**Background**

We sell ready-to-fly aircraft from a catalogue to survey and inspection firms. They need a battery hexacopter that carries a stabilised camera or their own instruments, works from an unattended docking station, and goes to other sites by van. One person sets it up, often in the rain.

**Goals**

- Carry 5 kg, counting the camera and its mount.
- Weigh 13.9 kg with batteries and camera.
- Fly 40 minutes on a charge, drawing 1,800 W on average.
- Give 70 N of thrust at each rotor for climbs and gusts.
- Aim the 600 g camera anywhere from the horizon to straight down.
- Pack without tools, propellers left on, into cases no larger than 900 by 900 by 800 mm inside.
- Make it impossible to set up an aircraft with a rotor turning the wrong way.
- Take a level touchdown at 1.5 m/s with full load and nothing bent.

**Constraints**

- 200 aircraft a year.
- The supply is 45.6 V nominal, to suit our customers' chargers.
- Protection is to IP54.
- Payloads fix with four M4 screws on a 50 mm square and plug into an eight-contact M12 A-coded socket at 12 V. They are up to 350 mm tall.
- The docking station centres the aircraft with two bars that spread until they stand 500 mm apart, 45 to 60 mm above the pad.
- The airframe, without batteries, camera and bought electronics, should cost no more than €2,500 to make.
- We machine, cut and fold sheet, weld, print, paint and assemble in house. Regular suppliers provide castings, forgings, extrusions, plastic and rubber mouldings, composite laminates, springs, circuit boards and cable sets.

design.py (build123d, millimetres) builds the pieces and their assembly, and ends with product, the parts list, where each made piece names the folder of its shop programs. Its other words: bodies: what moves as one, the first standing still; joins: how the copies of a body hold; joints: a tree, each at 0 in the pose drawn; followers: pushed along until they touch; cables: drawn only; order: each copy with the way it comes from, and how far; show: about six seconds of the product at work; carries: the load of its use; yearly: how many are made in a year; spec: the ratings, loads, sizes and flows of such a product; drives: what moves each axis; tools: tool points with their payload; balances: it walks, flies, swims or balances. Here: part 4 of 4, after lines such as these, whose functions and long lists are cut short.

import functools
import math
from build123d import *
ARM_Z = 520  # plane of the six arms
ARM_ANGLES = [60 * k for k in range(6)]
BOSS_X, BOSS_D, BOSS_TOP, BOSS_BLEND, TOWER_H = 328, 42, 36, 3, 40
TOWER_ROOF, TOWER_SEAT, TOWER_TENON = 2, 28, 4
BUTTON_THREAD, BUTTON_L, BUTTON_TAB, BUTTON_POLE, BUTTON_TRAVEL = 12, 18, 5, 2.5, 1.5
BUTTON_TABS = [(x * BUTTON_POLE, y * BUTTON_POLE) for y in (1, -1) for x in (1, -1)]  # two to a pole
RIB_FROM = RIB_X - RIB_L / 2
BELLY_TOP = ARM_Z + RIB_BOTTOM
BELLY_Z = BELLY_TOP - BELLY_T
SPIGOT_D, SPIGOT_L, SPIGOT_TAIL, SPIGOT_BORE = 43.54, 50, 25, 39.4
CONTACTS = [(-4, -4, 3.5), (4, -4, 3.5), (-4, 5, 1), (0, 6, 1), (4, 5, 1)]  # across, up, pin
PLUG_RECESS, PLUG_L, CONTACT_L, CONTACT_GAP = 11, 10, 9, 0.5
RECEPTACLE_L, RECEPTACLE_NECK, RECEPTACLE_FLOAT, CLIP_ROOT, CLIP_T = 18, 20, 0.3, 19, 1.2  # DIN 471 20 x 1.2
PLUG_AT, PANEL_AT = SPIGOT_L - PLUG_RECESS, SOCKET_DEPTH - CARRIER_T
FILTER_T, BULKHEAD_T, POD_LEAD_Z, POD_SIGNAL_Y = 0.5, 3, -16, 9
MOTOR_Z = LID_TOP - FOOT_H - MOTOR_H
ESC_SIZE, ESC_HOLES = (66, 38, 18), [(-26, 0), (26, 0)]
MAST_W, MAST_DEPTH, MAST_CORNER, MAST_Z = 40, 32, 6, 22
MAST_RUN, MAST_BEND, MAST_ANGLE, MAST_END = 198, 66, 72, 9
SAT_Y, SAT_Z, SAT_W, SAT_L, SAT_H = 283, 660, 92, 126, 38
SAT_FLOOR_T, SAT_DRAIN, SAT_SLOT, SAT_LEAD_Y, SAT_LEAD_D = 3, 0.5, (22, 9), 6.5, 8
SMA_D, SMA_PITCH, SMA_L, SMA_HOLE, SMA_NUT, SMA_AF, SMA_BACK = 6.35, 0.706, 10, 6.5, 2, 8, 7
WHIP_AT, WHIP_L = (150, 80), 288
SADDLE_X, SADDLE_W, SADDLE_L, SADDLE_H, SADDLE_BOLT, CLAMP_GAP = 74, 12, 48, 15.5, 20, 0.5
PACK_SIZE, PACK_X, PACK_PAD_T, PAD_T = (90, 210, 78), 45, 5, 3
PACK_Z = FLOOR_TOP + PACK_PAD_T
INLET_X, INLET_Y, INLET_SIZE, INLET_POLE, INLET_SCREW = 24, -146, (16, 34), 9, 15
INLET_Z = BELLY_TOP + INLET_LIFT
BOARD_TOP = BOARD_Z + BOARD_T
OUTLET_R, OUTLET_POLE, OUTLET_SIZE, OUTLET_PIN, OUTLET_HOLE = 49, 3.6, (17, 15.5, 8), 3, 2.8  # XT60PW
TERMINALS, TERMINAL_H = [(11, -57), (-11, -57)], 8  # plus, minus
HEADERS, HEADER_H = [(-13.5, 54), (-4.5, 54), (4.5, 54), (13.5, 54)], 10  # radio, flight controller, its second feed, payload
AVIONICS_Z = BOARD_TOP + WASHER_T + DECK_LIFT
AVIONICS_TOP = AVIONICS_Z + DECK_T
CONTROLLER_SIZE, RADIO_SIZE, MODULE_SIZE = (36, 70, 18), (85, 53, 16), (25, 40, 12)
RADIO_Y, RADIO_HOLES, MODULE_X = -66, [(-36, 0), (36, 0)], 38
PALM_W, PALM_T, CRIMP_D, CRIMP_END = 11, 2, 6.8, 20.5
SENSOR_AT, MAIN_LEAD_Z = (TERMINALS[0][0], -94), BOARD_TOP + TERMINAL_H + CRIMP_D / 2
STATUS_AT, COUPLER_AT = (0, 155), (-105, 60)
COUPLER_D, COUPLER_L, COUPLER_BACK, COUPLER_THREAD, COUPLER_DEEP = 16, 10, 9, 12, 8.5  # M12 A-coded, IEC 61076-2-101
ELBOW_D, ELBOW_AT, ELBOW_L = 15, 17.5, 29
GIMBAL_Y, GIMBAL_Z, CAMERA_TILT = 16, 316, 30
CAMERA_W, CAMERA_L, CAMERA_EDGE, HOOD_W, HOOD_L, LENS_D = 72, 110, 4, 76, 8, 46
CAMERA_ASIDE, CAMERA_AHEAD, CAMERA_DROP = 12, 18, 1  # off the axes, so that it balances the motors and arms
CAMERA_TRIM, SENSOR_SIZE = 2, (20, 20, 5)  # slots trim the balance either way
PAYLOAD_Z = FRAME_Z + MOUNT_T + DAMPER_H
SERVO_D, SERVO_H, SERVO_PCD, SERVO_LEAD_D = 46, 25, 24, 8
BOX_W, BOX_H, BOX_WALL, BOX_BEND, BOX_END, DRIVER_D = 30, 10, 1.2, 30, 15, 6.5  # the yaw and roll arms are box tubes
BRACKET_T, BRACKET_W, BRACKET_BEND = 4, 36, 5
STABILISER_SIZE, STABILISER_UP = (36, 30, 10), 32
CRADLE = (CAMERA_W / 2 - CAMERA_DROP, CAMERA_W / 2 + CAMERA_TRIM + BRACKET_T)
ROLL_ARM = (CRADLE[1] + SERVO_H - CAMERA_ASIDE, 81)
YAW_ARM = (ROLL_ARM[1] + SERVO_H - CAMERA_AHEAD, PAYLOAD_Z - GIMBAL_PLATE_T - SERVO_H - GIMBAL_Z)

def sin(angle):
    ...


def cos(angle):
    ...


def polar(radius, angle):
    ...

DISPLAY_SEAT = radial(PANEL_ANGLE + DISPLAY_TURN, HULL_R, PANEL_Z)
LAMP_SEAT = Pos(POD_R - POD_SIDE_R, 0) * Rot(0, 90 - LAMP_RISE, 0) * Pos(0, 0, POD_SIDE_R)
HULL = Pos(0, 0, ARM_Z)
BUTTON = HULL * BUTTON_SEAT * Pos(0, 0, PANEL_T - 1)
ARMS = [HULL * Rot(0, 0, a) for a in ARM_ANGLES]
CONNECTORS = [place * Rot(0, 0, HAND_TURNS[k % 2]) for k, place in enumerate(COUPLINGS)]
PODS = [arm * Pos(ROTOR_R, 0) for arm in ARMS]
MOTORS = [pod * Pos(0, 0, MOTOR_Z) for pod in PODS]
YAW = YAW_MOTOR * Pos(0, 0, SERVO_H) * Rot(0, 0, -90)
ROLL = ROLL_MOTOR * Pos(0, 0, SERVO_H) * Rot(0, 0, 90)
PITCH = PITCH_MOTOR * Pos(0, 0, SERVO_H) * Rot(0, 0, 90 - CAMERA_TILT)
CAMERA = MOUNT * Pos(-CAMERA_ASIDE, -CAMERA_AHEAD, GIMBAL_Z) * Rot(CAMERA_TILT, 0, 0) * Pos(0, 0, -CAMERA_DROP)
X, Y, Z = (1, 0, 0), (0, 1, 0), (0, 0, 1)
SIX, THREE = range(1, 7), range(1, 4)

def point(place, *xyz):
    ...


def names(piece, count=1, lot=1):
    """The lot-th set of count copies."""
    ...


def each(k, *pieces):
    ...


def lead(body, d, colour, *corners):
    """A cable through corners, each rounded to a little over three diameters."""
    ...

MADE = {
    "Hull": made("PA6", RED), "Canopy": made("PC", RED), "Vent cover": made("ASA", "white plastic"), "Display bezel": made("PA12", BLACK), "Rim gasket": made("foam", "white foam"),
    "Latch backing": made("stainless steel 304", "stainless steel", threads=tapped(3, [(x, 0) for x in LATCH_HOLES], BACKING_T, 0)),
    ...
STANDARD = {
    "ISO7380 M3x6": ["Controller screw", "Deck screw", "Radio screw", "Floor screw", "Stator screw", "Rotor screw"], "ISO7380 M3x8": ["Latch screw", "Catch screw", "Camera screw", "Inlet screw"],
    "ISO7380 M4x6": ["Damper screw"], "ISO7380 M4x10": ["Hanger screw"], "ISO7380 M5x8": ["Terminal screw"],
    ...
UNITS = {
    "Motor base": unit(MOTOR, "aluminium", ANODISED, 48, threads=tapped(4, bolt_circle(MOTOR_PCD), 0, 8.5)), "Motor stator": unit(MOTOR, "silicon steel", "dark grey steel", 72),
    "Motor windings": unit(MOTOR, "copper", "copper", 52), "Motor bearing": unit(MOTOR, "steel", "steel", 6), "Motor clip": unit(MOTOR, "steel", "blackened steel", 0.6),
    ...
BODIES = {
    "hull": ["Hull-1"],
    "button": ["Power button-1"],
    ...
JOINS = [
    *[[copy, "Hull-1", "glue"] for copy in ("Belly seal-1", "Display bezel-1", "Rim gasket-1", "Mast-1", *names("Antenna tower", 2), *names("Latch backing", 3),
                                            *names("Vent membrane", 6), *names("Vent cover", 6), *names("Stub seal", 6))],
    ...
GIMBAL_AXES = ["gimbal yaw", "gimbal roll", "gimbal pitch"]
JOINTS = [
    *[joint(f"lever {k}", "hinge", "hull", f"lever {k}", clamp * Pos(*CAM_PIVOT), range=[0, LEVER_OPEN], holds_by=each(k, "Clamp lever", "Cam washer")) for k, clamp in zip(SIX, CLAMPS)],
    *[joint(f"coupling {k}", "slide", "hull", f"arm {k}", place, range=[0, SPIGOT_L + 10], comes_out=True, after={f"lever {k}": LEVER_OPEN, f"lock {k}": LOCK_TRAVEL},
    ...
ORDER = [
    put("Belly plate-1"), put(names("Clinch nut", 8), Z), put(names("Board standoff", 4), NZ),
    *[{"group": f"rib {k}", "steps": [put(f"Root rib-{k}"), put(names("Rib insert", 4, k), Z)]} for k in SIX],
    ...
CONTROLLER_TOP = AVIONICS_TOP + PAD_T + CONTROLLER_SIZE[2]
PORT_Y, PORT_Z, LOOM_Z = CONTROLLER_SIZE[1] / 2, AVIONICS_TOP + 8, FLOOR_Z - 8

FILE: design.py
def arm_leads(k):
    arm, pod, connector, body = ARMS[k - 1], PODS[k - 1], CONNECTORS[k - 1], f"arm {k}"
    plug_end, plug_z = OUTLET_R + 2 * OUTLET_SIZE[0], BOARD_TOP + OUTLET_SIZE[2] / 2 - ARM_Z
    receptacle, plug, esc_x, esc_z = -PLUG_AT - CONTACT_GAP - RECEPTACLE_L, PLUG_L - PLUG_AT, ESC_SIZE[0] / 2, POD_LEAD_Z
    port = (12 * cos(ARM_ANGLES[k - 1]), -26 + 3 * sin(ARM_ANGLES[k - 1]))

    def inward(contact):
        return [point(connector, *contact[:2], z) for z in (receptacle - 30, receptacle)]

    def outward(contact):
        return [point(connector, *contact[:2], z) for z in (plug, SPIGOT_TAIL)]

    minus, plus, _, signal, _ = CONTACTS
    leads = []
    for y, contact, colour in ((OUTLET_POLE, plus, "red"), (-OUTLET_POLE, minus, "black")):
        leads.append(lead("hull", 3.5, colour, *[point(arm, *p) for p in ((plug_end, y, plug_z), (plug_end + 10, y, plug_z), (RIB_FROM - 10, y, -4))], *inward(contact)))
        leads.append(lead(body, 3.5, colour, *outward(contact), point(pod, -140, y, esc_z), point(pod, -esc_x, y, esc_z)))
    return [
        *leads,
        lead("hull", 2, "white", (*port, CONTROLLER_TOP), (*port, LOOM_Z), point(arm, 95, 0, LOOM_Z - ARM_Z), point(arm, RIB_FROM - 5, 0, 6), *inward(signal)),
        lead(body, 2, "white", *outward(signal), point(pod, -140, POD_SIGNAL_Y, esc_z), point(pod, -esc_x, POD_SIGNAL_Y, esc_z)),
        *[lead(body, 3, colour, *[point(pod, *p) for p in ((esc_x, y, esc_z), (54, y, esc_z), (54, y, MOTOR_Z + 2), (39.7, y, MOTOR_Z + 2))]) for y, colour in ((-5, "red"), (0, "yellow"), (5, "black"))],
        lead(body, 1.5, "grey", *[point(pod, *p) for p in ((esc_x, 13, esc_z), (44, 13, esc_z), (58, 10, 6))], *[point(pod * LAMP_SEAT, 0, 0, z) for z in (-16, -9)])]


def gimbal_leads():
    """They run inside the box tubes, and end at the motors' slip rings."""
    deep, (x, y), elbow_z = BOX_H - 3, COUPLER_AT, BELLY_TOP - COUPLER_L - ELBOW_AT

    def round_bend(reach):
        return [(0, 0, 0), (0, 0, deep), *[(reach + BOX_H / 2 - BOX_BEND * (1 - sin(a)), 0, BOX_H / 2 + BOX_BEND * (1 - cos(a))) for a in (10, 45, 80)]]

    (yaw_x, yaw_z), (roll_x, roll_z) = YAW_ARM, ROLL_ARM
    port, near, gap, back = yaw_z - STABILISER_UP, yaw_x + BOX_H - deep, (CAMERA_W + CAMERA_TRIM) / 2, (CAMERA_L + SENSOR_SIZE[2]) / 2
    ways = [("yaw", YAW, 1.8, [*round_bend(yaw_x), (near, 0, port - 1.2), (yaw_x + BOX_H, 0, port - 1.2)]),
            ("yaw", YAW, 1.8, [(yaw_x + BOX_H, 0, port + 1.2), (near, 0, port + 1.2), (near, 0, port + 12), (yaw_x + deep, 0, yaw_z - 12), (yaw_x + deep, 0, yaw_z), (yaw_x, 0, yaw_z)]),
            ("roll", ROLL, 1.8, [*round_bend(roll_x), (roll_x + deep, 0, roll_z), (roll_x, 0, roll_z)]),
            ("camera", PITCH, 2, [(-2, 0, 0), (-2, 0, BRACKET_T + CAMERA_TRIM)]),
            ("camera", CAMERA, 1.2, [(CRADLE[1], 0, CAMERA_DROP), (gap, 0, CAMERA_DROP), (gap, back, 0), (SENSOR_SIZE[1] / 2, back, 0)]),
            ("hull", Pos(), 4, [(x, y - ELBOW_L, elbow_z), (x, GIMBAL_Y - 25, elbow_z), (-SADDLE_X, GIMBAL_Y - 25, elbow_z), (-45, GIMBAL_Y, elbow_z), (-SERVO_D / 2, GIMBAL_Y, elbow_z)])]
    return [lead(body, d, "black", *[point(place, *p) for p in corners]) for body, place, d, corners in ways]


def hull_leads():
    """Both packs are alike, with plus on the outer pole; the blue link joins the first one's minus to the second one's plus."""
    pack_face, plug_top, socket_foot = -PACK_SIZE[1] / 2, INLET_Z + 25, INLET_Z - 10
    inner, outer, hub_top, header_top = INLET_Y + INLET_POLE, INLET_Y - INLET_POLE, AVIONICS_TOP + MODULE_SIZE[2], BOARD_TOP + HEADER_H
    radio_x, module_y, mast_z = RADIO_SIZE[0] / 2, MODULE_SIZE[1] / 2, ARM_Z + MAST_Z
    leads = []
    for s, colour, pole, (x, y) in zip((1, -1), ("red", "black"), (outer, inner), TERMINALS):
        inlet, boss = s * INLET_X, s * BOSS_X
        leads += [
            lead("hull", 6, "red", (inlet, pack_face, PACK_Z + 57), (inlet, outer, PACK_Z + 57), (inlet, outer, plug_top)),
            lead("hull", 6, "black", (inlet, pack_face, PACK_Z + 44), (inlet, inner, PACK_Z + 44), (inlet, inner, plug_top)),
            lead("hull", 2, "white", (inlet, pack_face, PACK_Z + 50.5), (inlet, INLET_Y + 10, PACK_Z + 50.5), (inlet, INLET_Y, PACK_Z + 38), (inlet, INLET_Y, plug_top)),
            lead("hull", 6, colour, (inlet, pole, socket_foot), (inlet, pole, MAIN_LEAD_Z), (x, SENSOR_AT[1] - 18, MAIN_LEAD_Z), (x, y - CRIMP_END, MAIN_LEAD_Z)),
            lead("hull", 2, "white", (inlet, INLET_Y, socket_foot), (inlet, INLET_Y, socket_foot - 9), (s * 36, -134, socket_foot - 9), (s * 33, -105, socket_foot),
                 (s * 6 - MODULE_X, -13, socket_foot), (s * 6 - MODULE_X, -13, hub_top)),
            lead("hull", 2.5, "brown", (s * radio_x, RADIO_Y - 16, PORT_Z), (s * 85, RADIO_Y - 16, PORT_Z), (s * 105, 0, ARM_Z + 15), (boss, 0, ARM_Z + 15),
                 (boss, 0, ARM_Z + BOSS_TOP + TOWER_H - TOWER_ROOF - SMA_BACK)),
            lead("hull", 3, "black", (s * 2, PORT_Y, PORT_Z + 7), (s * 2, 100, PORT_Z + 7), (s * 2, 150, mast_z),
                 *[(s * 2, MAST_RUN + MAST_BEND * sin(a), mast_z + MAST_BEND * (1 - cos(a))) for a in (10, 40, MAST_ANGLE)],
                 (s * 2, SAT_Y + s * SAT_LEAD_Y - 5, SAT_Z - 24), (0, SAT_Y + s * SAT_LEAD_Y, SAT_Z - 11), (0, SAT_Y + s * SAT_LEAD_Y, SAT_Z + SAT_FLOOR_T))]
    for k, tab in enumerate(BUTTON_TABS):
        s, y, z = (1, -1)[k // 2], INLET_Y + (1, -1)[k % 2], socket_foot - 12 + 1.5 * k
        leads.append(lead("hull", 1.2, "grey", *[point(BUTTON, *tab, -back) for back in (BUTTON_L + BUTTON_TAB, 85)],
                          (s * 15, -112, z), (s * 15, -136, z), (s * (INLET_X - 3), y, z), (s * (INLET_X - 3), y, socket_foot)))
    display = HULL * DISPLAY_SEAT * Pos(0, 0, 1)
    radio_feed, controller_feed, second_feed, payload_feed = HEADERS

    def to_coupler(angle, z):
        x, y, _ = Vector(COUPLER_AT) + Vector(polar(2.75, angle))
        return (x, y, z), (x, y, BELLY_TOP + COUPLER_BACK)

    return leads + [
        lead("hull", 6, "blue", (INLET_X, inner, socket_foot), (INLET_X, inner, socket_foot - 7), *[(s * 14, INLET_Y + s * 20, socket_foot - 37) for s in (1, -1)],
             (-INLET_X, outer, socket_foot - 7), (-INLET_X, outer, socket_foot)),
        lead("hull", 2, "grey", (SENSOR_AT[0], SENSOR_AT[1] - 3, MAIN_LEAD_Z + 11), (SENSOR_AT[0], SENSOR_AT[1] - 3, LOOM_Z + 4), (0, -10, LOOM_Z + 4), (0, -10, CONTROLLER_TOP)),
        lead("hull", 2, "grey", point(display, 0, 0, 0), point(display, 0, 0, -85), (-MODULE_X, 0, display.position.Z), (-MODULE_X, 0, hub_top)),
        *[lead("hull", 2.5, "red", (x, y, header_top), (x, y, PORT_Z + 3), (x, PORT_Y, PORT_Z + 3)) for x, y in (controller_feed, second_feed)],
        lead("hull", 2.5, "red", (*radio_feed, header_top), (*radio_feed, AVIONICS_Z - 6), (-76, 45, AVIONICS_Z - 6), (-76, RADIO_Y, PORT_Z), (-radio_x, RADIO_Y, PORT_Z)),
        lead("hull", 2, "grey", (-radio_x, RADIO_Y + 14, PORT_Z), (-66, RADIO_Y + 14, PORT_Z), (-66, 56, PORT_Z), (-6, 56, PORT_Z), (-6, PORT_Y, PORT_Z)),
        *[lead("hull", 2, "grey", (s * MODULE_X, module_y, PORT_Z), (s * MODULE_X, 50, PORT_Z), (s * 12, 50, PORT_Z), (s * 12, PORT_Y, PORT_Z)) for s in (1, -1)],
        lead("hull", 2, "grey", (6, PORT_Y, PORT_Z), (6, 70, PORT_Z), (*STATUS_AT, PORT_Z), (*STATUS_AT, BELLY_Z)),
        lead("hull", 2.5, "brown", (MODULE_X + MODULE_SIZE[0] / 2, 10, PORT_Z), (70, 10, PORT_Z), (85, 45, PORT_Z), (*WHIP_AT, PORT_Z), (*WHIP_AT, BELLY_TOP + SMA_BACK)),
        lead("hull", 2.5, "red", (*payload_feed, header_top), (*payload_feed, AVIONICS_Z - 8), (0, 80, AVIONICS_Z - 8), *to_coupler(90, AVIONICS_Z - 8)),
        lead("hull", 2, "white", (-MODULE_X, 13, hub_top), (-MODULE_X, 13, hub_top + 10), *to_coupler(330, hub_top + 10)),
        lead("hull", 2.5, "black", (radio_x, RADIO_Y, PORT_Z), (76, RADIO_Y, PORT_Z), (76, 50, AVIONICS_Z), (0, 85, AVIONICS_Z), *to_coupler(210, AVIONICS_Z))]


def flying(turns, yaw, roll, pitch):
    return {"move": {**{f"rotor {k}": 360 * turns for k in SIX}, **dict(zip(GIMBAL_AXES, (yaw, roll, pitch)))}, "seconds": 1.5, "steady": True}


product = {
    "name": "Industrial hexacopter",
    "yearly": 200,
    "pieces": {
        **{name: {"folder": name.lower().replace(" ", "_"), **piece} for name, piece in MADE.items()},
        **{name: {"bought": size, **({"finish": "stainless steel", "material": "stainless steel"} if size.startswith(("ISO", "TAP")) else {})} for size, uses in STANDARD.items() for name in uses},
        **UNITS},
    "bodies": BODIES,
    "joins": JOINS,
    "joints": JOINTS,
    # A bail leans on its catch, or a finger keeps it there
    "followers": [{"joint": f"bail {k}", "between": [*each(k, "Latch bail", "Latch catch"), *names("Catch screw", 2, k), "Hull-1", "Edge trim-1", "Rim gasket-1"], "toward": -1} for k in THREE],
    "drives": [
        *[{"joint": f"rotor {k}", "by": each(k, "Motor base", "Motor bell"), "rated": 1.5, "peak": 2.5, "speed": 3700 * 6, "brake": False} for k in SIX],
        *[{"joint": axis, "by": each(k, "Gimbal stator", "Gimbal rotor"), "rated": 0.15, "peak": 0.3, "speed": 120, "brake": False} for k, axis in enumerate(GIMBAL_AXES, 1)]],
    "tools": [{"on": "Payload plate-1", "at": [0, GIMBAL_Y, PAYLOAD_Z], "payload_kg": 5}],  # gimbal and camera count toward it
    "carries": [{"on": ["Payload plate-1"], "newtons": 50}],
    "balances": True,  # it flies
    "cables": [*hull_leads(), *[cable for k in SIX for cable in arm_leads(k)], *gimbal_leads()],
    "order": ORDER,
    "show": [flying(1, -60, 15, 30), flying(3, 30, -15, 0), flying(5, 120, 20, -55), flying(7, 0, 0, 0)],
    "spec": {"grams": 12800 + 1100, "volts": 45.6, "watts": 1800, "ip": 54, "run_hours": 0.67,
             "loads": [{"on": "Motor plate-1", "newtons": 70, "way": Z, "at": point(MOTORS[0], 0, 0, 0)}]},  # full thrust
}
